We run a rehabilitation service that lends equipment to people with a hand paralysed by spinal cord injury, and we repair it ourselves. We need a soft tendon-driven glove for the right hand, complete with its drive, for handling everyday objects at a table.

1. Supply 100 sets a year. This is a middle-priced product.
2. Fit a palm 76 mm wide and 30 mm thick, and a wrist tapering from 62 x 41 to 56 x 37 mm. Finger bones from the knuckle: index 42, 23 and 22.5 mm; middle 45, 26 and 22.5 mm. The fingers are 21 mm thick at the knuckle and 16 mm at the tip.
3. Power the index and middle fingers from straight to 80, 95 and 65 degrees at their three joints. Hold the thumb opposite them. Leave the other two fingers bare.
4. Close fully within 4 s.
5. Hold 0.75 kg at each driven fingertip in a bent grasp, 1.5 kg in all.
6. If one finger is stopped by an object, the other must keep closing.
7. Open each knuckle against 0.3 N m of stiffness. Therapists must be able to set closing and opening pull separately.
8. Skin is fragile and often numb: only soft material may touch it.
9. The hand carries at most 120 g. Anything else may stand on the table, up to 2 kg and 170 x 130 x 180 mm with its buttons and plugs but without cables. The hand must work 0.6 m from it.
10. Run 2 hours at the hardest use without mains.
11. One large button switches between grasp and release. A stop button cuts the drive, and the hand must come free without power.
12. The worn part wipes clean. Our workshop must be able to replace a tendon without opening the drive's case.

# The design

**What the hand asks of the wires**

Holding 0.75 kg puts 7.4 N on a fingertip. At half bend the middle joints need the most pull. On the middle finger, with the load 41.5 mm away, that joint needs 7.4 x 0.0415 = 0.31 N m. Bent 45 degrees, the closing wire passes about 5.3 mm from that joint, on both sides of the finger. Each strand then needs 0.31 / (2 x 0.0053) = 29 N.

The sheath makes about three quarters of a turn between drive and hand. At a liner friction of 0.05, 79% of the pull arrives, so the load needs a setting near 40 N, plus what the glove's own friction, the opening wire and the strap's stiffness take, which has to be measured. I allow settings up to 80 N for stiffer hands.

**Where the motors go, and how many**

| Choice | Alternative | Why it loses |
|---|---|---|
| Motors on the table, wires in sheaths | Motors on the forearm | Two gearmotors weigh 2 x 170 = 340 g; the hand may carry 120 g |
| One closing wire looped through both fingers | A closing motor for each finger | Another 170 g motor, spool and driver, for sharing that a loop gives by itself |
| Separate closing and opening motors | One motor winding one wire in and the other out | Strokes are 100 and 55 mm, and only the first grows as grips and flesh give under load |
| Driven feeder at the spool | Wires kept tight by pretension | It would load numb skin all day |

**One wire that shares itself**

The 0.53 mm stainless rope runs up one side of the index finger, round its thimble and back. It turns at the wrist and does the same on the middle finger. Both ends wind on one twin spool. If the index finger stops, wire slides through the loop and the middle finger goes on closing.

Under load the loop lands on a bronze bobbin with an 8.4 mm root, 16 wire diameters. It turns in an aluminium anchor that also seats both closing sheaths, so no silicone lies between the sheath thrust and the loop. At the 100 N ceiling the anchor takes 4 x 100 = 400 N. Spread over about 800 mm2 of bond, that is 0.5 MPa.

Two opening wires run over the back of the hand, each ending in a noose in its thimble's wall. Guides on saddles hold them 4 mm above the strap's mid-line, to span the joints clear of the skin.

**Silicone that stretches only where the finger bends**

The finger straps are 3 mm thick with diamond openings, so they lengthen over the joints. Soft side grips carry the closing wire in PTFE tubes. The palm and back plates are 2.5 mm thick, with 3.2 mm ribs round their tubes. The thumb is passive, in a perforated splint with a silicone lining.

Three steel parts would otherwise meet the skin. The hand band's studs have 8 mm feet, which I sink 1 mm into the back plate's silicone. The white wrist studs have nuts with 9 mm flanges, which would lie bare under the front strap. I mould them into a 3 mm patch bonded on the strap's outside, so 0.4 mm of patch and the whole 2 mm strap lie beneath them. The buckles' sides stand only 1 mm off the wrist, so each has a 0.6 mm silicone guard.

I mould each strap to a working posture, in three lengths joined by 6.4 mm half laps. The index strap is nearly open, yet 2.7 + 2.7 + 1.7 = 7 mm too long for a straight finger. The middle strap is moulded closed, and its bends add 16.0 + 15.5 + 5.7 = 37 mm that an open finger doesn't need. This is the design's worst compromise. Straight one-piece moulds with even diamonds are the remedy. The program lays down their form, with a diamond every 11.7 mm for the index finger and 11.4 mm for the middle one, but builds no part from it yet. Such a middle strap is 84 mm long. It has to stretch by 37 mm at the bend drawn here, and at the full 80, 95 and 65 degrees by its mid-line's radii times these angles, 12 x 1.40 + 10.2 x 1.66 + 9.5 x 1.13 = 44 mm; the pull that this takes, and where its grips and guides then lie, have to be worked out.

**Torque, speed and slack at the spool**

The wire winds at a radius of 4.77 mm. Two ends at 80 N need 2 x 80 x 0.00477 = 0.76 N m; at the 100 N ceiling they need 0.95 N m. The 22 mm gearmotor gives 1.2 N m. At 66 rpm it winds 33 mm/s, so the 100 mm stroke takes 3.0 s.

Each 4 mm track holds 120 mm of wire and two spare turns in one layer: six turns x 0.53 = 3.2 mm.

A soft glove doesn't pull its wire off the spool. A gear on a one-way clutch therefore drives an 8 mm urethane feeder when wire is paid out. Its surface runs 26/18 x 4/4.77 = 1.21 times as fast as the wire, which keeps the wire taut on the spool. The chamber stands 0.25 mm off the flanges, half a wire, so a turn can't escape.

Even at a friction of 1, the 3 N pinch on each wire loads the clutch with only 6 x 0.004 x 26/18 = 0.035 N m. It is rated at 0.34 N m.

**Setting the pull for each wearer**

The controller limits each motor's current. Two trimmers, reached through the rear wall, set 12 to 80 N for closing and 3 to 41 N for opening, per wire end. The driver boards add fixed ceilings of 100 and 45 N.

**Making a hundred a year**

| Pieces | Material | Process and what it asks |
|---|---|---|
| Straps, plates, thimbles, splint skin, stud patch, buckle guards | Silicone | Cast in moulds; pins hold the tubes and leave small marks |
| Hand band, long wrist straps, thumb band | Silicone | Cut flat, so constant thickness |
| Wrist anchor, cheeks | Aluminium 6061-T6 | Milled; bearing seats open to one face |
| Twin spool | Aluminium 7075-T6 | Turned, then cross-drilled |
| Sheath stops, back studs, feeder shafts | Stainless 303 | Turned |
| Gear; pinion | Stainless 303; brass | Turned and hobbed |
| Feeder rollers; pinch and exit idlers | TPU; brass | Turned |
| Module frames, yokes, clamp, thumb splint | PA12 | Sintered; fits drilled or reamed afterwards |
| Case plates | Acrylic, 4 mm | Laser cut, tabbed and held by tie bars |

Gearmotors, bearings, clutches, battery, switches, connectors, buckles and wire are bought.

**Sheaths and leads**

Four lined steel sheaths of 2.6 mm, 0.8 to 0.9 m long, join hand and drive. A slit nylon clamp grips all four, so a tug doesn't reach their seats. On the controller, battery, charger, main switch, stop button, driver, grasp button and encoder leads each have their own kind of plug.

**Assembly and tendon changes**

Tubes, stops, back studs, stud nuts and anchor are moulded in, then the straps, plates, stud patch and buckle guards are bonded. Each drive module is built between its cheeks and screwed to the motor deck. The plates are stood in one side plate and closed with the other.

A new wire is pushed in at its sheath seat. A sloped lead-in steers it through the pinch, and the chamber wall guides it round the spool to a window. A slot in the side plate reaches that window with the case closed.

**Check against the brief**

| Need | Verdict |
|---|---|
| 1 Volume; price | Processes suit 100 a year; not costed, which must be done before release |
| 2 Fit | Wrist: met, drawn on 62 x 41 to 56 x 37 mm. Palm: met, drawn on 76 x 29.5 mm, and the soft band gives the last 0.5 mm. The index strap is 7 mm too long on a straight finger, and the middle strap fits only a bent finger; both need the straight moulds. Comfort to be tested |
| 3 Motion | Closing range to be tested. Straight opening to be tested for the index finger, with its strap remade straight, and missed for the middle finger: strap 37 mm too long. Thumb's position in its splint: to be tested. Other fingers bare: met |
| 4 Closing time | Met without load: 3.0 s at 66 rpm, or 110 / 33 = 3.3 s with the opening loop. Under load to be tested |
| 5 Grasp load | To be tested; calculated setting about 40 N with the middle joint bent 45 degrees, before the glove's own resistance, and more when it is straighter |
| 6 Independent closing | The loop allows it; whether the wire slides through a stopped finger's tubes under load is to be tested |
| 7 Opening; settings | To be tested: 41 x 0.79 x 0.0105 = 0.34 N m before the strap's stiffness and the opening loop's added friction. Separate settings: each drive has its own trimmer, but the controller's software that obeys them has still to be written and tested |
| 8 Soft contact | Missed: the bare wire spans at the joints and the steel sheaths, about 3 mm off the forearm, have no soft cover. Soft guards must cover the spans; whether the fingers still bend freely has to be tested. Silicone tubes of 3 x 4 mm on the sheaths, 0.23 m long down to the table, would weigh 6 g in all, and the hand is already too heavy. Stud feet, nut flanges and the undersides of the buckles' sides are covered in silicone |
| 9 Mass, size, reach | Hand's mass missed by estimate: its parts weigh 116 g with silicone at 1.15 g/cm3. The steel sheaths weigh about 20 g/m, and the hand bears half of their 0.23 m down to the table: 4 x 0.115 x 20 = 9 g. That makes 125 g before the wires, the guards on spans and sheaths, the fabric and the opening loop, so weight must come off the hand. Unit estimated at 1.63 kg; both to be weighed. Size met with the charger unplugged: 147 x 113 x 160.5 mm. Plugged in, 130 - 86 - 24 = 20 mm is left for its plug, so a short angled one has to be chosen. Reach met with 0.8 m sheaths |
| 10 Running time | Met: 2.2 Ah / 0.8 A = 2.75 h |
| 11 Buttons; release | Stop button: met, it breaks the supply to both drivers. The 60 mm grasp button is there, but the controller's software that makes it switch has still to be written and tested. Buckles and hand band open by hand; running the gearheads back to free the fingers is to be tested |
| 12 Cleaning; tendon change | Nothing electrical is worn, but pits and the bobbin's slot can hold dirt: wiping to be tested. Tendon change to be tested |

The silicone is unreinforced. At 80 N and half bend the first grip carries an estimated 60 to 70 N on 12.6 mm2, about 5 MPa, and more in a fist. The anchor creeps toward the palm. Therapists should therefore start at 12 N and stop at the least pull that works. A torn grip would still drop the load, so polyester fabric has to be moulded in from grip to grip, through the silicone round the strap's diamonds, and round the anchor, and pull-tested in a fist at the 100 N ceiling. It may make the glove stiffer to bend.

If one finger is held while opening, its wire can take the whole spool's pull, twice the setting. That could injure a numb finger, so one opening wire must loop through both fingers, as the closing wire does, with the opening settings and ceiling halved because two strands then pull each finger. Each end's stroke becomes 2 x 55 = 110 mm, within the track's 120 mm; the loop's turn and weight on the hand have to be worked out. Each module frame has only a 0.4 mm sliver of nylon between the trimmer's insert and the lower stop's counterbore, which must be made narrower, and the strap moulds' shut-offs need a trial. The controller's current reading needs a noise test. The wires are wear parts.

The model below still has bare wire spans and sheaths, plain silicone, separate opening wires and the bent finger straps. No set can be lent out until the guards on spans and sheaths, the fabric, the opening loop and the straight strap moulds are in it, the controller's software is written and tested, and the hand carries no more than 120 g with them.

design.py (build123d, millimetres) builds the pieces and their assembly, and ends with product, the parts list, where each made piece names the folder of its shop programs. Its other words: bodies: what moves as one, the first standing still; joins: how the copies of a body hold; joints: a tree, each at 0 in the pose drawn; couples: gears, screws, belts and cables; cables: drawn only; order: each copy with the way it comes from, and how far; show: about six seconds of the product at work; beside: lies by the product; slings: cloth or cord fast to two bodies; yearly: how many are made in a year; spec: the ratings, loads, sizes and flows of such a product; drives: what moves each axis; tools: tool points with their payload. Part 1 of 3:

FILE: design.py
import functools
import math
from bisect import bisect
from typing import NamedTuple

from build123d import *


# ---------------------------------------------------------------- sizes of the worn part
# Hand axes: origin in the wrist, fingers toward -x, thumb toward +y, palm toward +z.
HAND_ROLL = 30

WIRE_D, SHEATH_D = 0.53, 2.6
LINER_D, LINER_BORE, GUIDE_L = 1.5, 0.8, 5  # PTFE tube
STOP_D, STOP_L, STOP_FLANGE_D, STOP_FLANGE_T, STOP_FLOOR, STOP_BORE, STOP_HOLE, STOP_LEAD = 3.4, 6, 4.6, 0.8, 1.2, 2.65, 1, 0.4


class Girth(NamedTuple):
    """A section of the hand: its sides, back and palm, and its corner radii on the little-finger and thumb sides."""
    y0: float
    y1: float
    z0: float
    z1: float
    r0: float
    r1: float


REAR_WRIST = Girth(-32, 24, -19, 18, 17, 14.5)
FRONT_WRIST = Girth(-32, 30, -19, 22, 18, 14.5)
MID_PALM = Girth(-32, 44, -13.5, 16, 13.5, 12)
HAND_ROWS = [(-93, Girth(-20, 34, -7, 1, 3.9, 3.9)), (-89, Girth(-26, 40, -11, 7, 8.9, 8.9)), (-79, Girth(-30, 44, -14, 14, 13, 12)),
             (-68, MID_PALM), (-51, MID_PALM), (-33, Girth(-34, 38, -17, 20, 16, 14)), (-18, FRONT_WRIST), (4, FRONT_WRIST),
             (15, REAR_WRIST), (39, REAR_WRIST), (70, Girth(-33, 24, -19.5, 19, 19, 18)), (100, Girth(-36, 26, -20, 22, 20.5, 20.5))]
# The bare digits: centre and radius at each joint, root first.
THUMB = [(-30, 14, 2, 9), (-33, 25, 9, 14.5), (-36, 39, 15, 16), (-47, 55, 21, 13), (-68, 71, 25, 10), (-85, 88, 29, 7.7)]
RING_FINGER = [(-72, -15, -2, 9), (-90, -17, 1, 9.3), (-104, -18.5, 15, 8.7), (-102, -22, 32, 7.8), (-94, -25, 45, 7)]
LITTLE_FINGER = [(-71, -19, -1, 7), (-80, -29, 0, 8.5), (-94, -40, 3, 8), (-111, -48, 7, 7.5), (-127, -55, 11, 7)]


class Finger(NamedTuple):
    """A driven finger as it stands, and the strap on its back."""
    knuckle: tuple  # place of the first joint
    splay: float  # toward the little finger
    twist: float  # the arch of the palm turns the finger's pad toward the little finger
    bones: tuple  # lengths of the three phalanges
    bent: tuple  # angles of the three joints
    lead: float  # from the back plate to the knuckle
    pitches: tuple  # length of each diamond, as stretched
    grips: tuple  # for each pair of grips: its phalanx, how far along it the wire guides sit, and how far round toward the palm
    seams: tuple  # the bridges at which the strap's three lengths are lapped
    leans: tuple  # how far the saddle on each bridge leans toward the fingertip; those beside a joint lean toward its crest, and two lean back from a seam


FINGERS = {"Index": Finger((-81, 34, -4), 4, 5, (42, 23, 22.5), (13, 15, 10), 9, (11.7, 13.7, 12.7, 12.7, 12.7, 12.7), ((0, 21, 30), (0, 29, 28), (0, 36, 20), (1, 10, 18)), (3, 5),
                           (-2.5, 0, 0, 2.2, -2.2)),
           "Middle": Finger((-84, 8.5, -4), 6, 3, (45, 26, 22.5), (74, 88, 36), 12, (14.5, 21.5, 16.5, 17, 21.5, 13, 13), ((0, 20, 22), (0, 28, 22), (0, 35.5, 16), (1, 9.5, 16), (1, 18, 8)), (3, 6),
                            (0, 0, -0.8, 0, 0, -2))}
# Off the hand a strap lies straight, and its diamonds are even.
POSES = FINGERS | {f"Relaxed {name}": f._replace(bent=(0, 0, 0), pitches=(pitch,) * len(f.pitches)) for (name, f), pitch in zip(FINGERS.items(), (11.7, 11.4))}
JOINT_R = (10.5, 8.7, 8, 8)  # the finger's radius at knuckle, middle joint, end joint and tip
JOINT_RANGE = (80, 95, 65)

STRAP_T, STRAP_W, BRIDGE_W, BRIDGE_L, CELL_TIP = 3, 22, 8, 1.6, 6  # finger strap
SEAM_LAP, END_LAP = 6.4, 5  # half laps between its lengths, and into back plate and thimble
DIAMOND_W, DIAMOND_WEB = 11.5, 5.6  # the opening, and the silicone between two openings
BRIDGE_WIRE, BARREL_D, BARREL_L = 4, 3.4, 4  # the extension wire lies this far above the strap's mid-line, and so spans each joint clear of the skin, in the fist too
SADDLE_FOOT, SADDLE_TOP = (4.4, 6), (2.6, 3)  # length and width of the saddle under each of its guides
GRIP_T, GRIP_W, KNOB_D = 3, 4.8, 4.4
THIMBLE_D, THIMBLE_L, THIMBLE_WALL, THIMBLE_AT, BEAD_H, BEAD_L = 21, 27, 2.6, 0.5, 0.7, 1.5  # it is stretched a little onto the fingertip
THIMBLE_TIP, PIP = 5, (1.6, 0.8)  # the wall between the fingertip and the dome's point, and the moulding's pip there
CAP_SEAM, SIDE_PINS, SIDE_PIN_D = (13, 0.8, 0.25), (0.1, 0.26), 1.8  # the seam of the dome's cap: depth from the rim, width, height; pin marks along each side of the flexion liner
TURN_ENTRY, TURN_SLOPE = 20, 20  # the flexion wire enters this far round toward the palm, and climbs to the nail
NOOSE = [(-0.6, 55), (4, 47), (9, 39), (12.5, 30), (15.2, 16), (16, 0)]  # the extension wire's way in the wall: depth from the rim, and angle from the nail
CRIMP = (5, 2.8, 1.5)

BAND_T, WRIST_W, WRIST_X = 2, 20, {"Front": -7, "Rear": 27}
WRISTS = {"Front": FRONT_WRIST, "Rear": REAR_WRIST}
BUCKLE_REACH = 29  # from the wrist's thumb side to the seam under the back plate, where the long strap meets the short one
EYE_D, EYE_Z, EYE_CORNER, RAMP = 5, -9, 8, 45  # the buckle's eye; the strap climbs through the buckle at RAMP
TAIL_LEAN, TAIL = 30, {"Front": 8, "Rear": 5}
NOTCH_PITCH, NOTCH, NOTCHES = 6, (3.8, 2.8), range(-2, 7)
KEEPER_AT, KEEPER_L, KEEPER_WALL, STRAP_CORNER = 9, 8, 1.5, 3  # the keeper's wall
BUCKLE_L, BUCKLE_SIDE, BUCKLE_T, BUCKLE_BAR, BUCKLE_PIN, TONGUE_W = 16, 2.3, 3, 6, 1.6, 2
BUCKLE_GUARD = 0.6  # the silicone on the buckle's sides, which stand 1 mm off the wrist

BAND_X, RING_D, RING_HOLE, LINK_W, RING_PITCH, RING_BLEND = -60, 14.5, 6, 7.5, 19.5, 2
BACK_STUD_Y, BACK_STUD = (25, 9.5), dict(foot=8, shank=5.8, head=9.5, foot_t=0.8, head_t=1.2, sunk=1)  # the hand band buttons on here; the feet are sunk this deep in the silicone, off the skin
STUD_ANGLES = (24, 78)  # the white studs, round the front strap's little-finger side
STUD_D, STUD_NECK, STUD_H, STUD_FOOT, STUD_HEAD, STUD_AF, STUD_SINK = 11.5, 5.3, 7.5, 1.5, 2.5, 9.5, 1.2
STUD_BASE, STUD_BASE_D = 11, 14  # their square feet, and across the feet's corners
NUT_D, NUT_FLANGE, NUT_T, NUT_L, NUT_SEAT = 3.5, 9, 0.6, 3, (3.6, 1.2)  # the flat nut under each white stud squeezes the patch by 0.2 and then bears in its seat
PATCH_W, PATCH_T, PATCH_END = 16, 3, 5  # the silicone patch on the front strap's outside holds both nuts, and ends this far past them, clear of the palm plate

PLATE_T, RIB_D, RIB_Z, PLATE_END = 2.5, 3.2, 2.9, 39
PAD_X, PAD_T, SLEEVE_D, STOP_X, STUD_PAD_T = 18, 3.8, 5.6, 20, 4.7
BLOCK_X, BLOCK_T, PALM_CORNER = 15.5, 6, 2.5  # the palm plate's thick end, and its front corners
RIM_D, RIM_X = 2, (-73, -24)  # the bead along its thumb side, which runs out into the first rib
CRADLE_D, PIN_MARK_D = 2.4, 1.3  # what the pins that hold a liner in the mould leave, under it and over it
# The wrist anchor lies in the palm plate's thick end, bonded to it and to the rear strap over 800 mm2. It takes both flexion sheaths, and the wire's loop,
# which draws in under load and lands on a turning bobbin: 400 N in all, 0.5 MPa on the bond
CLEVIS_AT, CLEVIS_X = (32, -4.5), (-14, -5.5, 5)  # the bobbin's axis; from there, the anchor's front, the foot of its slot, and its rear
CLEVIS_W, CLEVIS_H, CLEVIS_R, CLEVIS_SLOT, CLEVIS_ROOF_W, CLEVIS_ROOT_R = 18, 5.1, 1.5, 2.8, 7, 2.5
SHEATH_PITCH, LINER_HOLE, SPLAY = 13, 1.7, 8  # the two inner liners part by SPLAY each, and so aim at the bobbin's groove
BOBBIN_D, BOBBIN_ROOT, BOBBIN_H, BOBBIN_GROOVE, BOBBIN_PIN = 9.8, 8.4, 2.6, 2, (2.5, 5)  # the groove is round
BOBBIN_WIRE_R = (BOBBIN_ROOT + WIRE_D) / 2
SPLAYED = {side: [(CLEVIS_AT[0] + x, CLEVIS_AT[1] + side * (BOBBIN_WIRE_R + x * math.sin(math.radians(SPLAY))) / math.cos(math.radians(SPLAY)))
                  for x in (CLEVIS_X[0] - 4, *CLEVIS_X[:2])] for side in (1, -1)}
SEATED = {side: [(x, CLEVIS_AT[1] + side * SHEATH_PITCH / 2) for x in (PAD_X, STOP_X)] for side in (1, -1)}
# Height of each plate's skin side along the hand.
PALM_RISE = [(-84, 15.5), (-68, 18), (-52, 18), (-18, 24), (3, 24), (15, 20), (42, 20)]
BACK_RISE = [(-78, -14.5), (-73, -14.5), (-67, -15.5), (-52, -15.5), (-18, -21), (42, -21)]
PALM_EDGES = ([(-76.5, 35), (-70, 34), (-60, 27.5), (-39, 14), (-17, 6.2), (4, 5.3), (BLOCK_X, 5.7)],
              [(-72, -8), (-64, -8), (-54, -7), (-39, -11), (-19, -16), (-8, -15), (BLOCK_X, -14.7)])
PALM_CHANNELS = [[(-78, 31.6), (-60, 21.5), (-39, 9.5), (-26, 4), (-15, 2), (3, 1.4), *SEATED[1]],
                 [(-76.2, 15.4), (-60, 12.5), (-39, 4.3), (-15, -2.3), (3, -2.9), *SPLAYED[1]],
                 [(-75.7, 10.4), (-60, 8), (-39, -0.2), (-15, -6.6), (3, -7.2), *SPLAYED[-1]],
                 [(-74.2, -4.4), (-60, -1.3), (-50, -1.6), (-34, -6.2), (-15, -10.9), (3, -11.5), *SEATED[-1]]]
PALM_TIES, BACK_TIE, TIE_W = (-68, -59, -41, -17), -68.5, 1.8  # cross ties between the ribs
PALM_PROPS, BACK_PROPS = (*PALM_TIES, 1), (-46, -24, -2)  # where the mould's pins hold each liner
BACK_EDGES = ([(-70, 39.5), (-65, 36), (-54, 33), (-38, 25), (-20, 13), (-3, 8), (PLATE_END, 7)],
              [(-70, -2), (-55, -3), (-30, -9), (-10, -11.8), (PLATE_END, -12.6)])
BACK_CHANNELS = {"Index": [(BAND_X, 31), (-40, 20), (-20, 8), (0, 2.3), (18, 1.5), (STOP_X, 1.5)],
                 "Middle": [(BAND_X, 4.3), (-40, -0.5), (-20, -5), (0, -7.2), (18, -7.5), (STOP_X, -7.5)]}

# Thumb splint, along its own x from the open tip: x, centre across, half width and half height of its outside. Its underside is level.
SPLINT_ROWS = [(-6, -1, 13.5, 13), (4, 0.5, 14.5, 13.5), (18, 3, 16.5, 15), (35, 3.5, 18.5, 16.5), (52, 2, 20, 17.5), (69, -0.5, 20, 17.5), (88, -4, 18.5, 16)]
SPLINT_MOUTH = [(24, -24), (36, -15), (52, -12.5), (67, -9), (77, 3), (80, 26)]  # the edge that lies on the ball of the thumb
SPLINT_T, SKIN_T, LIP_W, LIP_H = 1.6, 1, 2.2, 0.6  # thicknesses
PORE_D, PORE_PITCH, SPLINT_STUD_X = 1.2, 4.4, 52
THUMB_BAND_W, THUMB_BAND_HOLE, THUMB_BAND_PITCH, THUMB_BAND_FLAT = 17, 5.5, 11, 52
SPLINT_PLACE = (98, -135, 90)

# A module's axes: origin in the gearhead's face, spool along +z, wires leaving toward +x, adjuster and window toward -y. The flexion module is its mirror image.
MOTOR_D, GEARHEAD_L, MOTOR_L, ENCODER_D, ENCODER_L = 22, 32, 47, 20, 12.5
PILOT_D, PILOT_L, SHAFT_D, SHAFT_L, SHAFT_FLAT, MOTOR_PCD, MOTOR_ANGLES = 12, 1.5, 4, 15, 3.5, 19, (60, 180, 300)  # 22 mm planetary gearhead, three M2
PILOT_HOLE, MOTOR_HOLE = 12.1, 2.4  # the motor floats, and is centred by the spool before its screws are tightened
TAG_Y, TAG_Z, OUTLET_L = 3, -75, 2.5  # the motor's two solder tags and the encoder's plug stand out toward +x
SPOOL_D, FLANGE_D, FLANGE_T, TRACK_W, TRACK_Z, SET_SCREW_Z, ANCHOR_Z = 9, 11, 1, 4, (15, 20), 10.3, (16, 19)
ANCHOR_HOLES, WIRE_STOP_D, WIRE_STOP_L, SPOOL_BOSS_D = (1, 1.8), 1.6, 2.5, 7
MIDDLE_Z = sum(TRACK_Z) / 2
MODULE, GEAR_TEETH, PINION_TEETH, GEAR_H, GEAR_Z, BACKLASH = 0.6, 26, 18, 5.4, 24.8, 0.05
CLUTCH_D, CLUTCH_H, CLUTCH_TIGHT = 8, 6, 0.02  # drawn-cup roller clutch HF0406, in a bore that is reamed to N7
FEEDER_D, ROLLER_H, PINCH_D, EXIT_D, PIN_D, DOWEL_D = 8, 4.8, 4, 12, 2, 3
WIRE_SLOPE, EXIT_RUN = -25, 12.5  # the wire runs straight from the spool through the pinch: its heading, and its run from the pinch to the exit idler
CHAMBER_D, WHEEL_GAP, SLIT_W = 11.5, 0.8, 1.4  # in the frame. The spool's chamber and the dowels' holes are reamed in one jig, so the gap round the flanges stays half a wire
MOUTH_REACH, MOUTH_ANGLE, MOUTH_L = 1.5, 50, 7  # a slit's lead-in at the exit idler: how far it opens past the sheath's axis, its slope to that axis, and its length
BEARINGS = {"686": (6, 13, 5, 8.2), "684": (4, 9, 4, 5.6), "683": (3, 7, 3, 4.3)}  # bore, outside, width, inner ring
LOWER_T, UPPER_Z, UPPER_T, END_PLAY = 7, 30.8, 5, 0.4  # the feeder's and the clutch's end play outlasts the sintered frame's scatter
HEAD_BEARING_Z = GEAR_Z + CLUTCH_H + END_PLAY
CHEEK_X, CHEEK_Y, CHEEK_R = (-15.5, 39), (-20, 14), 3
CHEEK_SCREWS, MOUNT_SCREWS, DOWEL_AT = [(-10.5, 9.5), (34.5, 9.5), (34.5, -15.5), (-11.5, -4.5)], [(24, 9.5), (20, -15)], (-12, 4)
SINK_M2, SINK_M3 = (4.2, 3.5), (6, 3.2)  # counterbores: diameter, depth
YOKE_W, YOKE_Z, YOKE_BACK, YOKE_SEAT, YOKE_PLAY, ADJUSTER_FACE = 5, (10.4, 24.4), 6, 4.5, 0.35, 16
SPRING = dict(wire=0.4, outer=3, active_coils=7, free_length=9, fitted_length=6)  # 6 N on the yoke, 3 N on each wire
INSERT_L, INSERT_WALL, ADJUSTER_D, ADJUSTER_L = 6, 0.5, 4, 4  # heat-set inserts, and the M4 adjuster
RELIEF_Z, GUARD_R, GUARD_LAP = 12, 9, 0.1  # the chamber is wider round the set screw; a guard bridges the window at each flange, and laps the tracks
WINDOW_W, WINDOW_Z, STOP_SINK = 9, (8.5, 23), (5.2, 1.2)  # the window to the spool; the lower sheath's stop is sunk, clear of the trimmer's nut
TRIM_D, TRIM_L, TRIM_OUT, TRIM_NUT = 3, 12, 4, (5.5, 1.5)  # the upper sheath's M3 trimmer: its thread, how much of that stands out, and its lock nut
# The sheath clamp holds all four sheaths in their seats, and takes a tug on them. Its origin is between the frames' fronts.
CLAMP_REACH, CLAMP_T, CLAMP_Z, CLAMP_POST_W, CLAMP_FOOT, CLAMP_MOUNT_Y = 21, 7.5, (7.5, 24.5), 31, 5, 11
CLAMP_HOLE, CLAMP_SLIT, CLAMP_LEAF = SHEATH_D, 0.8, (5, 5, 9)  # the holes are drilled clean; from a sheath: inward to the slit's root, and outward to the screw and the bar's end
TIGHT, DOWEL_TIGHT, EASY = 0.03, 0.02, 0.02  # of a press fit, of the thin dowels', and of a slip or bonded fit

# The unit's axes: origin under its middle, sheaths toward +x, boards toward -x.
UNIT_PLACE = (172, 95, 90)  # x, y and heading on the desk
CASE_D, CASE_W, CASE_H, CASE_T, CASE_R, TAB_PLAY = 130, 86, 145, 4, 6, 0.15
FOOT_D, FOOT_H, FEET = 12, 5, [(x, y) for x in (-50, 50) for y in (-29, 29)]
TOP_Z, DECK_Z, DECK_X, WALL_X, BOARD_WALL_X = 138, 101, 6, 57, -31
MODULE_X, MODULE_Y, MODULES = 22, 15, {"Flexion": -1, "Extension": 1}  # -1: mirrored. Each module turns its adjuster and window to its own side plate
SERVICE_W, KEY_HOLE = 10, 6  # there: the slot to the spool's window, and the hole for the adjuster's key
VENT, VENTS, VENT_PITCH, VENT_Z = (40, 4), 5, 10, 55
LEAD_NOTCH = {"Controller": (42, 8), "Driver": (12, 4.5), "Extension driver": (12, 4.5)}  # length and depth, in each edge of the board wall
WASHERS = {3: (7, 3.2, 0.5), 4: (9, 4.3, 0.8)}  # outside, bore, thickness; they spread the screws' load on the acrylic
TIE_D, TIES = 9, [(-51, 14), (-51, 132), (50, 16), (50, 82)]
BATTERY, BATTERY_X, BELT_W, BELT_T, BELT_Y = (37, 73, 70), -9, 12, 1.2, 3
STOP_AT, MAIN_AT = (-11, 2), (-6, -25)  # nothing but the stop button stands higher than 3.5 on the lid
SOCKET_AT, SOCKET_HOLE = (-20.5, 128), 8.3  # x and z: the grasp button plugs into one side plate, and the charger into the other
TRIMPOTS, TRIMPOT_HOLE = {"flexion": (15.5, 7), "extension": (15.5, -4)}, 5  # each drive's pull is set on the controller, through the rear wall
BUTTON_AT, BUTTON_D = (256, 80), 60
BOARD_W, BOARD_T, BOARD_R, BOARD_EDGE, SPACER_H = 58, 1.6, 2, 3.6, 3
BOARD_H = {"Controller": 56, "Driver": 27, "Extension driver": 27}
BOARDS = [("Controller", 103), ("Driver", 59), ("Extension driver", 29.5)]  # height of each board's middle


class Connector(NamedTuple):
    """A JST socket and its plug. Battery, charger, main switch, stop button, drivers, grasp button and encoders each have a kind of their own."""
    series: str
    ways: int
    pitch: float
    ends: float  # the socket's length beyond its pin row
    width: float
    socket_h: float
    plug_h: float


XH, PH = (2.5, 4.9, 5.75, 7, 9.8), (2, 3.9, 4.5, 6, 8)
CONNECTORS = {"Two-way": Connector("XH", 2, *XH), "Three-way": Connector("XH", 3, *XH), "Four-way": Connector("XH", 4, *XH), "Six-way": Connector("XH", 6, *XH),
              "Small two-way": Connector("PH", 2, *PH), "Small three-way": Connector("PH", 3, *PH), "Small four-way": Connector("PH", 4, *PH)}
# Sockets: kind, middle of the pin row on the board, and its heading.
SOCKETS = {"Controller": {"J1": ("Four-way", -25, 0, 90), "J2": ("Two-way", 25, 7.4, 90), "J3": ("Small three-way", 25, -2.4, 90), "J4": ("Six-way", -9.5, -24, 0), "J5": ("Six-way", 9.5, -24, 0),
                          "J6": ("Small four-way", -25, -13.5, 90), "J7": ("Small four-way", 25, -13.5, 90), "J8": ("Small two-way", 25, 16.2, 90), "J9": ("Three-way", -25, 13, 90)},
           "Driver": {"J1": ("Six-way", 0, 9.5, 0), "J2": ("Two-way", -25, 0, 90)},
           "Extension driver": {"J1": ("Six-way", 0, 9.5, 0), "J2": ("Two-way", 25, 0, 90)}}
LEAD_D = 1.1

# ---------------------------------------------------------------- helpers
LOW = (Align.CENTER, Align.CENTER, Align.MIN)
HIGH = (Align.CENTER, Align.CENTER, Align.MAX)


def polar(r, degrees, centre=(0, 0)):
    return (centre[0] + r * math.cos(math.radians(degrees)), centre[1] + r * math.sin(math.radians(degrees)))


def smooth(rows, x):
    """The value at x on a curve that passes through the rows (x, value) and never overshoots them."""
    rates = [(b[1] - a[1]) / (b[0] - a[0]) for a, b in zip(rows, rows[1:])]
    slopes = [rates[0], *(2 * p * q / (p + q) if p * q > 0 else 0 for p, q in zip(rates, rates[1:])), rates[-1]]
    k = min(max(bisect([r[0] for r in rows], x) - 1, 0), len(rates) - 1)
    h = rows[k + 1][0] - rows[k][0]
    t = (x - rows[k][0]) / h
    return (1 + 2 * t) * (1 - t) ** 2 * rows[k][1] + t * t * (3 - 2 * t) * rows[k + 1][1] + h * t * (1 - t) * ((1 - t) * slopes[k] - t * slopes[k + 1])


def spaced(a, b, count):
    return [a + (b - a) * k / (count - 1) for k in range(count)]


def tube(path, d, seam=-1):
    """A round rod along a curve that never runs upright."""
    planes = [Plane(path @ t, z_dir=path % t, x_dir=(path % t).cross(Vector(0, 0, seam)).cross(path % t)) for t in spaced(0, 1, 36)]
    return Solid.make_loft([Wire.make_circle(d / 2, plane) for plane in planes])


def turned(outline):
    """A solid of revolution about z, from its outline (radius, z)."""
    with BuildPart() as part:
        with BuildSketch(Plane.XZ) as section:
            Polygon(*outline, align=None)
        revolve(section.sketch, Axis.Z)
    return part.part


def barrel(d, length):
    """The bead of silicone round a wire guide, along x."""
    with BuildPart() as part:
        Cylinder(d / 2, length, rotation=(0, 90, 0))
        fillet(part.edges().filter_by(GeomType.CIRCLE), d / 6)
    return part.part


class Course:
    """The mid-line of a strap in a plane: straights (a length) and bends (degrees toward the skin, inside radius).
    u runs along the strap, v across it, and n outward from the mid-line."""

    def __init__(self, plane, start, heading, thick, steps):
        self.plane, self.thick, self.steps, self.starts, self.legs = plane, thick, steps, [], []
        self.length, state = 0, (*start, math.radians(heading))
        for step in steps:
            radius = step[1] + thick / 2 if isinstance(step, tuple) else 0
            run = radius * math.radians(abs(step[0])) if radius else step
            self.starts.append(self.length)
            self.legs.append((state, -math.copysign(1 / radius, step[0]) if radius else 0))
            self.length += run
            state = self.spot(self.length)

    def spot(self, u):
        k = max(bisect(self.starts, u) - 1, 0)
        (x, y, a), curl = self.legs[k]
        s = u - self.starts[k]
        if not curl:
            return x + s * math.cos(a), y + s * math.sin(a), a
        return x + (math.sin(a + curl * s) - math.sin(a)) / curl, y - (math.cos(a + curl * s) - math.cos(a)) / curl, a + curl * s

    def point(self, u, v=0, n=0):
        x, y, a = self.spot(u)
        return self.plane.from_local_coords((x - n * math.sin(a), y + n * math.cos(a), -v))

    def frame(self, u, v=0, n=0):
        a = self.spot(u)[2]
        along = self.plane.x_dir * math.cos(a) + self.plane.y_dir * math.sin(a)
        return Plane(self.point(u, v, n), x_dir=along, z_dir=self.plane.z_dir.cross(along))

    def strip(self, width, first=0, last=None, faces=(-1, 1)):
        """The plain strap from first to last; faces are counted outward from the mid-line, in half thicknesses."""
        last = self.length if last is None else last
        marks, levels = [first, *(u for u in self.starts if first + 0.01 < u < last - 0.01), last], [n * self.thick / 2 for n in faces]
        edges = [Edge.make_line(*(self.point(u, -width / 2, n) for n in levels)) for u in (first, last)]
        for n in levels:
            for a, b in zip(marks, marks[1:]):
                p, m, q = (self.point(u, -width / 2, n) for u in (a, (a + b) / 2, b))
                edges.append(Edge.make_three_point_arc(p, m, q) if self.legs[bisect(self.starts, (a + b) / 2) - 1][1] else Edge.make_line(p, q))
        return Solid.extrude(Face(Wire(edges)), self.plane.z_dir * -width)

    def punch(self, outline, rounded=True):
        """A prism through the strap that has this outline (u, v) when the strap lies flat."""
        middle = self.frame((min(u for u, v in outline) + max(u for u, v in outline)) / 2)
        rays = [[middle.to_local_coords(self.point(u, v, n * self.thick / 2)) for n in (-1, 1)] for u, v in outline]
        wires = []
        for height in (min(p.Z for p, q in rays) - 0.2, max(q.Z for p, q in rays) + 0.2):
            points = [middle.from_local_coords(p + (q - p) * ((height - p.Z) / (q.Z - p.Z))) for p, q in rays]
            wires.append(Wire([Edge.make_spline(points, periodic=True, parameters=list(range(len(points) + 1)))]) if rounded else Wire.make_polygon(points))
        return Solid.make_loft(wires, ruled=True)


def oval(u, length, width):
    """A hole with round ends, in a strap's flat."""
    return [polar(width / 2, a, (u + (length - width) / 2 * (1 if abs(a) < 90 else -1), 0)) for a in range(-165, 180, 30)]


# ---------------------------------------------------------------- the wearer's hand, which the glove works on
def girth_wire(x, g):
    corners = [((g.y1 - g.r1, g.z0 + g.r1), g.r1, -90), ((g.y1 - g.r1, g.z1 - g.r1), g.r1, 0), ((g.y0 + g.r0, g.z1 - g.r0), g.r0, 90), ((g.y0 + g.r0, g.z0 + g.r0), g.r0, 180)]
    arcs = [[Vector(x, *polar(r, start + a, centre)) for a in (8, 33, 57, 82)] for centre, r, start in corners]
    flat = lambda a, b, z: [Vector(x, a.Y + (b.Y - a.Y) * f, z) for f in (0.25, 0.5, 0.75)]
    points = arcs[0] + arcs[1] + flat(arcs[1][-1], arcs[2][0], g.z1) + arcs[2] + arcs[3] + flat(arcs[3][-1], arcs[0][0], g.z0)
    return Wire([Edge.make_spline(points, periodic=True, parameters=list(range(len(points) + 1)))])


def digit(rows):
    """A thumb or bare finger: round sections along a curve, closed by a dome."""
    path = Edge.make_spline([Vector(*r[:3]) for r in rows])
    radii = [(path.param_at_point(Vector(*r[:3])), r[3]) for r in rows]
    rings = [(path @ t, path % t, smooth(radii, t)) for t in spaced(0, 1, 24)]
    tip, way, r = rings[-1]
    rings += [(tip + way * r * math.sin(math.radians(a)), way, r * math.cos(math.radians(a))) for a in (18, 36, 54, 71, 86)]
    across = (path % 0).cross(path % 1)
    return Solid.make_loft([Wire.make_circle(r, Plane(p, z_dir=d, x_dir=d.cross(across))) for p, d, r in rings])


def bone(name, k):
    """Where phalanx k of a finger stands in the hand: origin in its joint, pointing along -x."""
    f = POSES[name]
    place = finger_base(name) * Rot(0, f.bent[0], 0)
    for length, angle in zip(f.bones[:k], f.bent[1:]):
        place = place * Pos(-length, 0, 0) * Rot(0, angle, 0)
    return place


def finger_base(name):
    return Pos(*POSES[name].knuckle) * Rot(0, 0, POSES[name].splay) * Rot(POSES[name].twist, 0, 0)


def make_hand():
    # The wearer's hand with its thumb and two bare fingers
    xs = [-93, -92, -90, -87, *range(-83, 43, 5), 52, 64, 76, 88, 100]
    sections = [girth_wire(x, Girth(*(smooth([(at, g[i]) for at, g in HAND_ROWS], x) for i in range(6)))) for x in xs]
    with BuildPart() as hand:
        add(Solid.make_loft(sections))
        for rows in (THUMB, RING_FINGER, LITTLE_FINGER):
            add(digit(rows))
        for name in FINGERS:
            add(bone(name, 0) * make_phalanx(name, 0), mode=Mode.SUBTRACT)
    return hand.part


@functools.cache
def make_phalanx(name, k):
    """A ball at the joint, a tapering shank, and the socket of the next joint or the fingertip."""
    r0, r1 = JOINT_R[k], JOINT_R[k + 1]
    length = FINGERS[name].bones[k] - (r1 if k == 2 else 0)
    slope = math.degrees(math.asin((r0 - r1) / length))
    root, end = polar(r0, 90 + slope), polar(r1, 90 + slope if k == 2 else 72, (-length, 0))
    with BuildPart() as phalanx:
        with BuildSketch() as section:
            with BuildLine():
                ThreePointArc((r0, 0), polar(r0, 45), root)
                if k == 2:
                    Line(root, end)
                    ThreePointArc(end, polar(r1, 135, (-length, 0)), (-length - r1, 0))
                else:
                    Polyline(root, (end[0], r1), end)
                    ThreePointArc(end, polar(r1, 36, (-length, 0)), (r1 - length, 0))
                Line((-length - r1 if k == 2 else r1 - length, 0), (r0, 0))
            make_face()
        revolve(section.sketch, Axis.X)
    return phalanx.part


# ---------------------------------------------------------------- finger straps and thimbles
@functools.cache
def finger_course(name):
    """The strap runs from the back plate over the three joints to the thimble, in the axes of finger_base."""
    f = POSES[name]
    slopes = [0, *(math.degrees(math.asin((JOINT_R[k] - JOINT_R[k + 1]) / f.bones[k])) for k in (0, 1)), 0]
    runs = [*(f.bones[k] * math.cos(math.radians(slopes[k + 1])) for k in (0, 1)), THIMBLE_AT]
    steps = [f.lead]
    for k in range(3):
        steps += [(f.bent[k] + slopes[k + 1] - slopes[k], JOINT_R[k]), runs[k]]
    return Course(Plane.XZ, (f.lead, -JOINT_R[0] - STRAP_T / 2), 180, STRAP_T, steps)


def bridges(name):
    return [sum(POSES[name].pitches[:k]) for k in range(len(POSES[name].pitches) + 1)]


def bridge_guides(name):
    """The extension wire's guides: the number of each bridge, its phalanx (-1 behind the knuckle), and its place in the axes of finger_base."""
    course = finger_course(name)
    crests = [(course.starts[k] + course.starts[k + 1]) / 2 for k in (1, 3)]
    return [(k, bisect(crests, u) - 1, course.frame(u, 0, BRIDGE_WIRE).location * Pos(lean, 0, 0))
            for k, (u, lean) in enumerate(zip(bridges(name)[1:], POSES[name].leans), 1)]


def saddle(lean):
    """From inside a bridge up to the axis of its wire guide, which is the origin."""
    with BuildPart() as part:
        for at, size in (((-lean, 0, STRAP_T / 2 - 0.4 - BRIDGE_WIRE), SADDLE_FOOT), ((0, 0, 0), SADDLE_TOP)):
            with BuildSketch(Plane(at)):
                RectangleRounded(*size, 0.6)
        loft()
    return part.part


def grip_guides(name):
    """The flexion wire's guides: the number of each diamond, its side, its phalanx, and its place in the axes of finger_base."""
    f, found = POSES[name], []
    for cell, (k, s, angle) in enumerate(f.grips, len(f.pitches) - len(f.grips)):
        reach = JOINT_R[k] + (JOINT_R[k + 1] - JOINT_R[k]) * s / f.bones[k] + KNOB_D / 2 - 0.5
        y, z = polar(reach, angle)
        found += [(cell, side, k, finger_base(name).inverse() * bone(name, k) * Pos(-s, side * y, z) * Rot(0, 0, 180)) for side in (1, -1)]
    return found


def grip_arm(name, cell, side, knob):
    """One arm, from the tip of its diamond round the finger's side to its wire guide."""
    marks = bridges(name)
    root = finger_course(name).frame((marks[cell] + marks[cell + 1]) / 2, side * (STRAP_W / 2 - GRIP_T / 2 - 0.3), 0.6)
    tip, along = knob.position, Plane(knob).x_dir
    sections = []
    widest = abs(root.origin.Y) + 1.2
    for t, bow, width in ((0, 0, CELL_TIP - 0.3), (0.33, 0.8, CELL_TIP - 0.4), (0.7, 1, GRIP_W + 0.1), (1, 0, GRIP_W - 0.5)):
        centre = root.origin + (tip - root.origin) * t
        centre += Vector(0, (side * widest - centre.Y) * bow, 0)
        with BuildSketch() as section:
            RectangleRounded(width, GRIP_T, 0.6)
        sections.append(Plane(centre, x_dir=root.x_dir * (1 - t) + along * t, z_dir=(root.x_dir * (1 - t) + along * t).cross(Vector(0, 1, 0))) * section.sketch.wire())
    return Solid.make_loft(sections)


def strap_span(name, *lengths):
    """The first and the last bridge of these lengths of a strap."""
    cuts = [0, *POSES[name].seams, len(POSES[name].pitches)]
    return cuts[lengths[0]], cuts[lengths[-1] + 1]


def make_finger_strap(name, *lengths):
    course, marks, (first, last) = finger_course(name), bridges(name), strap_span(name, *lengths)
    cells, lap = len(marks) - 1, SEAM_LAP / 2
    with BuildPart() as strap:
        add(course.strip(STRAP_W, marks[first] + lap if first else 0, marks[last] - lap if last < cells else course.length))
        for k, faces in ((first, (-1, 0)), (last, (0, 1))):
            if 0 < k < cells:
                add(course.strip(STRAP_W, marks[k] - lap, marks[k] + lap, faces))
        for k in range(max(first - 1, 0), min(last + 1, cells)):
            a, b = marks[k], marks[k + 1]
            u, half, wide = (a + b) / 2, (b - a - DIAMOND_WEB) / 2, DIAMOND_W / 2
            quarter = [(half, 0), (0.82 * half, 0.3 * wide), (0.36 * half, 0.78 * wide)]
            upper = [*quarter, (0, wide), *((-du, v) for du, v in quarter[::-1])]
            add(course.punch([(u + du, v) for du, v in upper + [(du, -v) for du, v in upper[-2:0:-1]]]), mode=Mode.SUBTRACT)
        for k in range(first, last + 1):
            before = (marks[k - 1] + marks[k] + CELL_TIP) / 2 if k else -CELL_TIP
            after = (marks[k] + marks[k + 1] - CELL_TIP) / 2 if k < cells else course.length + 1
            neck = marks[k] + BRIDGE_L / 2 if k < cells else after - 0.5
            notch = [(before, STRAP_W / 2 + 0.1), (marks[k] - BRIDGE_L / 2, BRIDGE_W / 2), (neck, BRIDGE_W / 2), (after, STRAP_W / 2 + 0.1)]
            for side in (1, -1):
                add(course.punch([(u, side * v) for u, v in notch], rounded=False), mode=Mode.SUBTRACT)
        if first == 0:
            add(course.strip(BRIDGE_W - 0.2, -END_LAP, 0, (-1, 0)))
        if last == cells:
            add(course.strip(BRIDGE_W - 0.2, course.length, course.length + END_LAP, (0, 1)))
        for cell, side, _, knob in grip_guides(name):
            if first <= cell < last:
                add(grip_arm(name, cell, side, knob))
                add(knob * barrel(KNOB_D, BARREL_L))
        for k, _, place in bridge_guides(name):
            if first < k <= last:
                add(place * saddle(POSES[name].leans[k - 1]))
                add(place * barrel(BARREL_D, BARREL_L))
        for _, place in strap_guides(name, *lengths):
            with Locations(place):
                Cylinder(LINER_D / 2, GUIDE_L, rotation=(0, 90, 0), mode=Mode.SUBTRACT)
    return strap.part


def strap_guides(name, *lengths):
    """The liners that are moulded into these lengths of a strap: phalanx and place of each."""
    first, last = strap_span(name, *lengths)
    return [(k, place) for n, k, place in bridge_guides(name) if first < n <= last] + [(k, place) for cell, _, k, place in grip_guides(name) if first <= cell < last]


def make_wire_guide():
    with BuildPart() as guide:
        Cylinder(LINER_D / 2, GUIDE_L, rotation=(0, 90, 0))
        Cylinder(LINER_BORE / 2, GUIDE_L, rotation=(0, 90, 0), mode=Mode.SUBTRACT)
    return guide.part


def thimble_place(name):
    return bone(name, 2) * Pos(-THIMBLE_AT, 0, 0)


@functools.cache
def thimble_turn():
    """The flexion wire's way in the thimble's wall: up the thumb side, over the nail, and back."""
    r, dome = (THIMBLE_D - THIMBLE_WALL) / 2, THIMBLE_L - THIMBLE_D / 2
    slope, z0 = math.radians(TURN_SLOPE), r * math.sin(math.radians(TURN_ENTRY))
    side = [Vector(-s, math.sqrt(r * r - (z0 - s * math.tan(slope)) ** 2), z0 - s * math.tan(slope)) for s in spaced(-0.6, dome - 3, 5)]
    ahead, normal = Vector(-math.cos(slope), 0, -math.sin(slope)), Vector(-math.sin(slope), 0, math.cos(slope))
    off = (Vector(dome, 0, z0)).dot(normal)
    centre, ring = Vector(-dome, 0, 0) + normal * off, math.sqrt(r * r - off * off)
    turn = [centre + (ahead * math.sin(a) + Vector(0, math.cos(a), 0)) * ring for a in spaced(0.12, math.pi - 0.12, 9)]
    return Edge.make_spline(side + turn + [Vector(p.X, -p.Y, p.Z) for p in side[::-1]])


@functools.cache
def thimble_noose():
    """The extension wire's way in the thimble's wall: in at the rim, across the nail, and out again."""
    side = [Vector(-s, *polar((THIMBLE_D - THIMBLE_WALL) / 2, a - 90)) for s, a in NOOSE]
    return Edge.make_spline(side + [Vector(p.X, -p.Y, p.Z) for p in side[-2::-1]])


def make_thimble():
    r, inner = THIMBLE_D / 2, THIMBLE_D / 2 - THIMBLE_WALL
    dome, hollow = THIMBLE_L - r, THIMBLE_L - THIMBLE_TIP - inner
    seam, seam_w, seam_h = CAP_SEAM
    with BuildPart() as thimble:
        with BuildSketch() as section:
            with BuildLine():
                Polyline((-hollow, inner), (0, inner), (0, r + BEAD_H), (BEAD_H - BEAD_L, r + BEAD_H), (-BEAD_L, r),
                         (seam_w / 2 - seam, r), (-seam, r + seam_h), (-seam_w / 2 - seam, r), (-dome, r))
                crown = ThreePointArc((-dome, r), polar(r, 135, (-dome, 0)), polar(r, 180 - math.degrees(PIP[0] / 2 / r), (-dome, 0)))
                Polyline(crown @ 1, (-THIMBLE_L - PIP[1], PIP[0] / 4), (-THIMBLE_L - PIP[1], 0), (-hollow - inner, 0))
                ThreePointArc((-hollow - inner, 0), polar(inner, 135, (-hollow, 0)), (-hollow, inner))
            make_face()
        revolve(section.sketch.rotate(Axis.X, 90), Axis.X)
        with Locations((0, 0, -JOINT_R[2] - STRAP_T / 2)):  # the strap's end is bonded into this rebate
            Box(2 * END_LAP, BRIDGE_W - 0.2, STRAP_T, align=HIGH, mode=Mode.SUBTRACT)
        with Locations(thimble_turn() @ 0.42, thimble_turn() @ 0.58):  # pin marks
            Cylinder(PIN_MARK_D / 2, THIMBLE_TIP, rotation=(0, -90, 0), align=LOW, mode=Mode.SUBTRACT)
        for at in (thimble_turn() @ t for share in SIDE_PINS for t in (share, 1 - share)):
            with Locations(Plane((at.X, 0, 0), z_dir=(0, at.Y, at.Z)).offset(r - 0.4)):
                Cylinder(SIDE_PIN_D / 2, 1, align=LOW, mode=Mode.SUBTRACT)
        for path in (thimble_turn(), thimble_noose()):
            add(tube(path, LINER_D), mode=Mode.SUBTRACT)
    return thimble.part


def make_liner(path):
    with BuildPart() as liner:
        add(tube(path, LINER_D))
        add(tube(path, LINER_BORE), mode=Mode.SUBTRACT)
    return liner.part


def crimp_place(name):
    return thimble_place(name) * Pos(CRIMP[0] / 2 + 0.5, 0, -JOINT_R[2] - STRAP_T - CRIMP[2] / 2)


def make_crimp():
    with BuildPart() as sleeve:
        with BuildSketch(Plane.YZ):
            SlotOverall(CRIMP[1], CRIMP[2])
            SlotOverall(2.6 * WIRE_D, 1.2 * WIRE_D, mode=Mode.SUBTRACT)
        extrude(amount=CRIMP[0] / 2, both=True)
    return sleeve.part


# ---------------------------------------------------------------- palm plate and back plate
def rise(rows, x):
    """The height of a plate's skin side: level runs, and S curves between them."""
    k = min(max(bisect([r[0] for r in rows], x) - 1, 0), len(rows) - 2)
    t = (x - rows[k][0]) / (rows[k + 1][0] - rows[k][0])
    return rows[k][1] + (rows[k + 1][1] - rows[k][1]) * t * t * (3 - 2 * t)


def layer(rows, lift, depth=None):
    """All that lies between a plate's skin side and the same surface lift higher; with depth, between that surface and the level z = depth."""
    with BuildPart() as slab:
        with BuildSketch(Plane.XZ) as section:
            with BuildLine():
                for dz in (lift,) if depth is not None else (lift, 0):
                    for (xa, za), (xb, zb) in zip(rows, rows[1:]):
                        third = (xb - xa) / 3
                        if za == zb:
                            Line((xa, za + dz), (xb, zb + dz))
                        else:
                            Bezier((xa, za + dz), (xa + third, za + dz), (xb - third, zb + dz), (xb, zb + dz))
                for x, z in (rows[0], rows[-1]):
                    Line((x, z + lift), (x, z if depth is None else depth))
                if depth is not None:
                    Line((rows[0][0], depth), (rows[-1][0], depth))
            make_face()
        extrude(section.sketch, amount=70, both=True)
    return slab.part


def channel(points, rows, up, beyond=0):
    """A liner's curve in a plate; up is the way out from the skin."""
    xs = spaced(points[0][0] - beyond, points[-1][0] + beyond, 32)
    spots = [Vector(x, smooth(points, x), rise(rows, x) + up * RIB_Z) for x in xs]
    return Edge.make_spline(spots, [(spots[1] - spots[0]).normalized(), (Vector(*points[-1]) - Vector(*points[-2])).normalized()])


def palm_channel(k):
    return channel(PALM_CHANNELS[k], PALM_RISE, 1)


def strap_start(name, v=0, past=0):
    return (finger_base(name) * Pos(finger_course(name).point(-past, v))).position


def back_channel(name, beyond=0):
    start = strap_start(name, 0, -0.4)
    return channel([(start.X, start.Y), *BACK_CHANNELS[name]], BACK_RISE, -1, beyond)


def stop_places():
    """The two sheath stops in the back plate."""
    return [Pos(back_channel(name) @ 1) * Rot(0, 90, 0) for name in FINGERS]


def props(paths, xs, up):
    """The mould's pins at each liner: a cradle from the skin side, and a pin from outside."""
    places = [Pos(path.intersect(Plane.YZ.offset(x)).vertex()) * Rot(90 - 90 * up, 0, 0) for path in paths for x in xs]
    cradle, pin = turned([(0, -RIB_Z - 1), (CRADLE_D / 2, -RIB_Z - 1), (CRADLE_D / 2, -0.3), (0, -0.3)]), turned([(0, 0), (PIN_MARK_D / 2, 0), (PIN_MARK_D / 2, RIB_D), (0, RIB_D)])
    return [place * cradle for place in places], [place * pin for place in places]


def stop_room():
    """What a sheath stop and its sheath take up in a plate."""
    return turned([(0, 0), (STOP_D / 2, 0), (STOP_D / 2, STOP_L), (STOP_FLANGE_D / 2, STOP_L), (STOP_FLANGE_D / 2, STOP_L + STOP_FLANGE_T),
                   (STOP_BORE / 2, STOP_L + STOP_FLANGE_T), (STOP_BORE / 2, PLATE_END - STOP_X), (0, PLATE_END - STOP_X)])


def sleeve():
    """The thick rib round a sheath's end."""
    r, start = SLEEVE_D / 2, PAD_X - STOP_X + 0.3
    return turned([(0, start), (r - 1, start), (r, start + 1.5), (r, PLATE_END - STOP_X), (0, PLATE_END - STOP_X)])


CLEVIS = Pos(*CLEVIS_AT, rise(PALM_RISE, PLATE_END))
CLEVIS_FLOOR, BOBBIN_BORE = RIB_Z - CLEVIS_SLOT / 2, BOBBIN_PIN[0] + 0.03
SEAT_X = STOP_X + STOP_FLOOR - CLEVIS_AT[0]


def clevis_outline():
    with BuildSketch() as outline:
        with Locations(((CLEVIS_X[0] + CLEVIS_X[2]) / 2, 0)):
            RectangleRounded(CLEVIS_X[2] - CLEVIS_X[0], CLEVIS_W, CLEVIS_R)
    return outline.sketch


def clevis_liner_holes():
    """Where each of the four liners enters the anchor's front, with z along it."""
    ends = [(Vector(*a), Vector(*b)) for a, b in (channel_points[-2:] for channel_points in PALM_CHANNELS)]
    return [Plane(a - Vector(*CLEVIS_AT, -RIB_Z), z_dir=b - a) for a, b in ends]


def wrist_anchor_form():
    """A bar across the plate, a floor behind it, and a narrow roof over the bobbin, with the seats of both sheaths."""
    _, foot, rear = CLEVIS_X
    r = STOP_BORE / 2
    seat = turned([(0, -0.6 * r), (r, 0), (r, foot - SEAT_X), (0, foot - SEAT_X)])
    with BuildPart() as anchor:
        extrude(clevis_outline(), CLEVIS_H)
        with Locations((foot, 0, CLEVIS_FLOOR)):
            Box(2 * (rear - foot), 2 * CLEVIS_W, CLEVIS_SLOT, align=(Align.MIN, Align.CENTER, Align.MIN), mode=Mode.SUBTRACT)
        with BuildSketch(Plane.XY.offset(RIB_Z)):
            with Locations(*[(foot + CLEVIS_W / 2, side * (CLEVIS_ROOF_W + CLEVIS_W) / 2) for side in (1, -1)]):
                RectangleRounded(CLEVIS_W, CLEVIS_W, CLEVIS_ROOT_R)
        extrude(amount=CLEVIS_H, mode=Mode.SUBTRACT)
        for side in (1, -1):
            add(Pos(SEAT_X, side * SHEATH_PITCH / 2, RIB_Z) * Rot(0, 90, 0) * seat, mode=Mode.SUBTRACT)
    return anchor.part


def make_wrist_anchor():
    with BuildPart() as anchor:
        add(wrist_anchor_form())
        Cylinder((BOBBIN_PIN[0] - DOWEL_TIGHT) / 2, CLEVIS_H, align=LOW, mode=Mode.SUBTRACT)
        with Locations(*[hole.offset(-1) for hole in clevis_liner_holes()]):
            Cylinder(LINER_HOLE / 2, CLEVIS_X[1] - CLEVIS_X[0] + 2, align=LOW, mode=Mode.SUBTRACT)
    return anchor.part


def bobbin_room(beyond):
    """The anchor's slot is kept free of silicone, and opens to the rear. The two sheaths lie in its sides, and keep the wire in the bobbin's groove."""
    with BuildPart() as room:
        with Locations((CLEVIS_X[1], 0, RIB_Z)):
            Box(PLATE_END - CLEVIS_AT[0] - CLEVIS_X[1] + beyond, SHEATH_PITCH + CLEVIS_SLOT, CLEVIS_SLOT, align=(Align.MIN, Align.CENTER, Align.CENTER))
        with Locations(*[(SEAT_X, side * SHEATH_PITCH / 2, RIB_Z) for side in (1, -1)]):
            Cylinder(STOP_BORE / 2, CLEVIS_X[1] - SEAT_X, rotation=(0, 90, 0), align=LOW)
    return CLEVIS * room.part

def make_loop_bobbin():
    with BuildPart() as bobbin:
        Cylinder(BOBBIN_D / 2, BOBBIN_H)
        Torus((BOBBIN_ROOT + BOBBIN_GROOVE) / 2, BOBBIN_GROOVE / 2, mode=Mode.SUBTRACT)
        Cylinder(BOBBIN_BORE / 2, BOBBIN_H, mode=Mode.SUBTRACT)
    return bobbin.part


def palm_channels():
    return [palm_channel(k) for k in range(len(PALM_CHANNELS))]


def palm_rim():
    edge = Edge.make_spline([Vector(*p) for p in PALM_EDGES[0]])
    ends = [edge.param_at_point(edge.intersect(Plane.YZ.offset(x)).vertex()) for x in RIM_X]
    spots = [edge @ t + (edge % t).cross(Vector(0, 0, 1)) * (RIM_D / 2 + 0.2) for t in spaced(*ends, 16)]
    return Edge.make_spline([p + Vector(0, 0, rise(PALM_RISE, p.X) + PLATE_T - 0.1) for p in spots])


def palm_plate_form():
    """The plate with its ribs, bead, ties, thick end and pin marks, before the liners and the anchor take their room."""
    thumb_side, far_side = PALM_EDGES
    with BuildPart() as blank:
        with BuildSketch() as outline:
            with BuildLine():
                Spline(*thumb_side)
                Spline(*far_side)
                Line(thumb_side[0], far_side[0])
                Polyline(thumb_side[-1], (PLATE_END, thumb_side[-1][1]), (PLATE_END, far_side[-1][1]), far_side[-1])
            make_face()
            fillet(outline.vertices().sort_by(Axis.X)[:2], PALM_CORNER)
        extrude(amount=40)
    with BuildPart() as block:
        with Locations((BLOCK_X, far_side[-1][1], rise(PALM_RISE, PLATE_END) + 1)):
            Box(PLATE_END - BLOCK_X, thumb_side[-1][1] - far_side[-1][1], BLOCK_T - 1, align=Align.MIN)
        fillet(block.faces().sort_by(Axis.Z)[-1].edges(), 1)
    with BuildPart() as plate:
        add(layer(PALM_RISE, PLATE_T))
        for points in PALM_CHANNELS:
            add(tube(channel(points, PALM_RISE, 1, 2), RIB_D))
        add(blank.part, mode=Mode.INTERSECT)
        add(block.part)
        add(tube(palm_rim(), RIM_D))
        for x in PALM_TIES:
            ys = [smooth(points, x) for points in PALM_CHANNELS]
            for y0, y1 in ((ys[3], ys[0]),) if x > -50 else ((ys[0] - 3, ys[0] + 3), (ys[2] - 2.6, ys[1] + 2.6), (ys[3] - 3, ys[3] + 3)):
                with Locations((x, (y0 + y1) / 2, rise(PALM_RISE, x) + 1)):
                    Box(TIE_W, y1 - y0, RIB_Z, align=LOW)
        for pins in props(palm_channels(), PALM_PROPS, 1):
            add(pins, mode=Mode.SUBTRACT)
    return plate.part


def anchor_room():
    """What the anchor takes up in the plate, with its holes closed by the liners and the mould's core."""
    with BuildPart() as room:
        add(wrist_anchor_form())
        with Locations((CLEVIS_X[0] + CLEVIS_R, 0, 0)):
            Box(SEAT_X - CLEVIS_X[0] - CLEVIS_R, CLEVIS_W, CLEVIS_H, align=(Align.MIN, Align.CENTER, Align.MIN))
    return CLEVIS * room.part


def make_palm_plate():
    with BuildPart() as plate:
        add(palm_plate_form())
        add(anchor_room(), mode=Mode.SUBTRACT)
        add(bobbin_room(1), mode=Mode.SUBTRACT)
        for path in palm_channels():
            add(tube(path, LINER_D), mode=Mode.SUBTRACT)
    return plate.part


def back_stud_places():
    return [Pos(BAND_X, y, rise(BACK_RISE, BAND_X) - BACK_STUD["sunk"]) * Rot(180, 0, 0) for y in BACK_STUD_Y]


def back_plate_form():
    thumb_side, far_side = BACK_EDGES
    tabs = [strap_start(name, v, past) for name in FINGERS for v, past in ((BRIDGE_W / 2 + 0.7, 2), (BRIDGE_W / 2, 0), (-BRIDGE_W / 2, 0), (-BRIDGE_W / 2 - 0.7, 2))]
    with BuildPart() as blank:
        with BuildSketch():
            with BuildLine():
                Spline(*thumb_side)
                Spline(*far_side)
                Polyline(thumb_side[0], *((p.X, p.Y) for p in tabs[1:]), far_side[0])
                Line(thumb_side[-1], far_side[-1])
            make_face()
        extrude(amount=-40)
    with BuildPart() as plate:
        add(layer(BACK_RISE, -PLATE_T))
        with Locations((PAD_X, 0, rise(BACK_RISE, PAD_X))):
            Box(30, 40, PAD_T, align=(Align.MIN, Align.CENTER, Align.MAX))
        for name in FINGERS:
            add(tube(back_channel(name, 2), RIB_D, 1))
        add(blank.part, mode=Mode.INTERSECT)
        with BuildSketch(Plane.XY.offset(rise(BACK_RISE, BAND_X) - STUD_PAD_T)):  # the hand band's end lies on this pad
            with Locations((BAND_X, sum(BACK_STUD_Y) / 2)):
                RectangleRounded(RING_D - 1, 32, 3)
        extrude(amount=STUD_PAD_T - PLATE_T + 0.2)
        with Locations((BACK_TIE, sum(points[0][1] for points in BACK_CHANNELS.values()) / 2, rise(BACK_RISE, BACK_TIE) - 1)):
            Box(TIE_W, BACK_CHANNELS["Index"][0][1] - BACK_CHANNELS["Middle"][0][1], RIB_Z, align=HIGH)
        for place in stop_places():
            add(place * sleeve())
        for name in FINGERS:  # each strap's root is bonded into a rebate
            add(finger_base(name) * finger_course(name).strip(BRIDGE_W + 1.6, -END_LAP, 1, (-3, 0)), mode=Mode.SUBTRACT)
        for pins in props(map(back_channel, FINGERS), BACK_PROPS, -1):
            add(pins, mode=Mode.SUBTRACT)
    return plate.part


def make_back_plate():
    with BuildPart() as plate:
        add(back_plate_form())
        for place in stop_places():
            add(place * stop_room(), mode=Mode.SUBTRACT)
        for name in FINGERS:
            add(tube(back_channel(name), LINER_D), mode=Mode.SUBTRACT)
        for place in back_stud_places():
            add(place * make_back_stud(), mode=Mode.SUBTRACT)
    return plate.part


def sheath_seat():
    """The bore that takes a sheath's end: lead-in, seat, floor."""
    top = STOP_L + STOP_FLANGE_T
    return [(STOP_BORE / 2 + STOP_LEAD, top), (STOP_BORE / 2, top - STOP_LEAD), (STOP_BORE / 2, STOP_FLOOR), (STOP_HOLE / 2, STOP_FLOOR)]


def sheath_stop_outline():
    top = STOP_L + STOP_FLANGE_T
    return [(STOP_HOLE / 2, 0), (STOP_D / 2 - 0.3, 0), (STOP_D / 2, 0.3), (STOP_D / 2, STOP_L), (STOP_FLANGE_D / 2, STOP_L), (STOP_FLANGE_D / 2, top), *sheath_seat()]


def make_sheath_stop():
    return turned(sheath_stop_outline())


def back_stud_outline():
    s = BACK_STUD
    under = STUD_PAD_T - s["sunk"] + BAND_T
    return [(0, 0), (s["foot"] / 2, 0), (s["foot"] / 2, s["foot_t"]), (s["shank"] / 2, s["foot_t"]), (s["shank"] / 2, under), (s["head"] / 2, under),
            (s["head"] / 2, under + s["head_t"] - 0.5), (s["head"] / 2 - 0.5, under + s["head_t"]), (0, under + s["head_t"])]


def make_back_stud():
    return turned(back_stud_outline())


# ---------------------------------------------------------------- hand band, wrist straps, buckles and studs
def round_the_hand(g, start_y):
    """From the back, round the little-finger side and over the palm to the thumb side."""
    return [start_y - g.y0 - g.r0, (90, g.r0), g.z1 - g.z0 - 2 * g.r0, (90, g.r0), g.y1 - g.y0 - g.r0 - g.r1, (90, g.r1)]


@functools.cache
def band_course():
    g, start = MID_PALM, BACK_STUD_Y[1]
    pad = rise(BACK_RISE, BAND_X) - STUD_PAD_T
    steps = [*round_the_hand(g, start), g.z1 - pad - 2 * g.r1, (90, g.r1), g.y1 - g.r1 - BACK_STUD_Y[1] + RING_D / 2]
    return Course(Plane.YZ, (start, g.z0 - BAND_T / 2), 180, BAND_T, steps)


def band_rings():
    """Four rings on the little-finger side, two through the thumb's web, and two for the studs."""
    course = band_course()
    last = course.length - RING_D / 2
    hooked = last - BACK_STUD_Y[0] + BACK_STUD_Y[1]
    return [course.starts[4] - 1 - k * RING_PITCH for k in (3, 2, 1, 0)] + [hooked - k * RING_PITCH for k in (2, 1, 0)] + [last]


def ring_outline(u, ways):
    """A ring in the band's flat, blended into the links that leave it these ways."""
    r, rise_to = RING_D / 2, LINK_W / 2 + RING_BLEND
    meet = math.degrees(math.asin(rise_to / (r + RING_BLEND)))
    centre = polar(r + RING_BLEND, meet)
    blend = [polar(RING_BLEND, a, centre) for a in spaced(180 + meet, 250, 3)]
    linked = [polar(r, a) for a in spaced(90, meet, 6)[1:-1]] + blend + [(centre[0], LINK_W / 2 - 0.3), (centre[0] + 0.3, LINK_W / 4)]
    plain = [polar(r, a) for a in spaced(90, 0, 8)[1:-1]]
    front, rear = ([(way * du, v) for du, v in (linked if way in ways else plain)] for way in (1, -1))
    upper = [*front[::-1], (0, r), *rear]
    return [(u + du, v) for du, v in upper + [(du, -v) for du, v in upper[::-1]]]


def make_hand_band():
    course, rings = band_course(), band_rings()
    with BuildPart() as band:
        for u in rings:
            add(course.punch(ring_outline(u, (-1,) if u == rings[-1] else (1, -1))) & course.strip(RING_D + 2, u - RING_D / 2 - 1, u + RING_D / 2 + 1))
        add(course.strip(LINK_W, 0, rings[-1]))
        for u in rings:
            add(course.punch(oval(u, RING_HOLE, RING_HOLE)), mode=Mode.SUBTRACT)
    return band.part


@functools.cache
def wrist_course(which):
    """Round the wrist, up through the buckle, over its eye, and out under the keeper."""
    g, ramp = WRISTS[which], math.radians(RAMP)
    radii = (BAND_T + BAND_T / 2) + (EYE_D / 2 + BAND_T / 2)
    climb = (EYE_D - radii * (1 - math.cos(ramp))) / math.sin(ramp)
    side = g.z1 - g.r1 - EYE_Z - radii * math.sin(ramp) - climb * math.cos(ramp)
    seam = g.y1 - BUCKLE_REACH
    steps = [*round_the_hand(g, seam), side, (-RAMP, BAND_T), climb, (RAMP + TAIL_LEAN, EYE_D / 2), KEEPER_AT + KEEPER_L / 2 + 2, (-25, 30), TAIL[which]]
    return Course(Plane.YZ, (seam, g.z0 - BAND_T / 2), 180, BAND_T, steps)


def wrist_notches(which):
    """The buckle holes; the tongue stands in the one on the ramp."""
    course = wrist_course(which)
    tongue = (course.starts[8] + course.starts[9]) / 2
    return [u for k in NOTCHES if (u := tongue + k * NOTCH_PITCH) < course.length - NOTCH_PITCH]


def stud_marks():
    course = wrist_course("Front")
    return [course.starts[4] - math.radians(a) * (FRONT_WRIST.r0 + BAND_T / 2) for a in STUD_ANGLES]
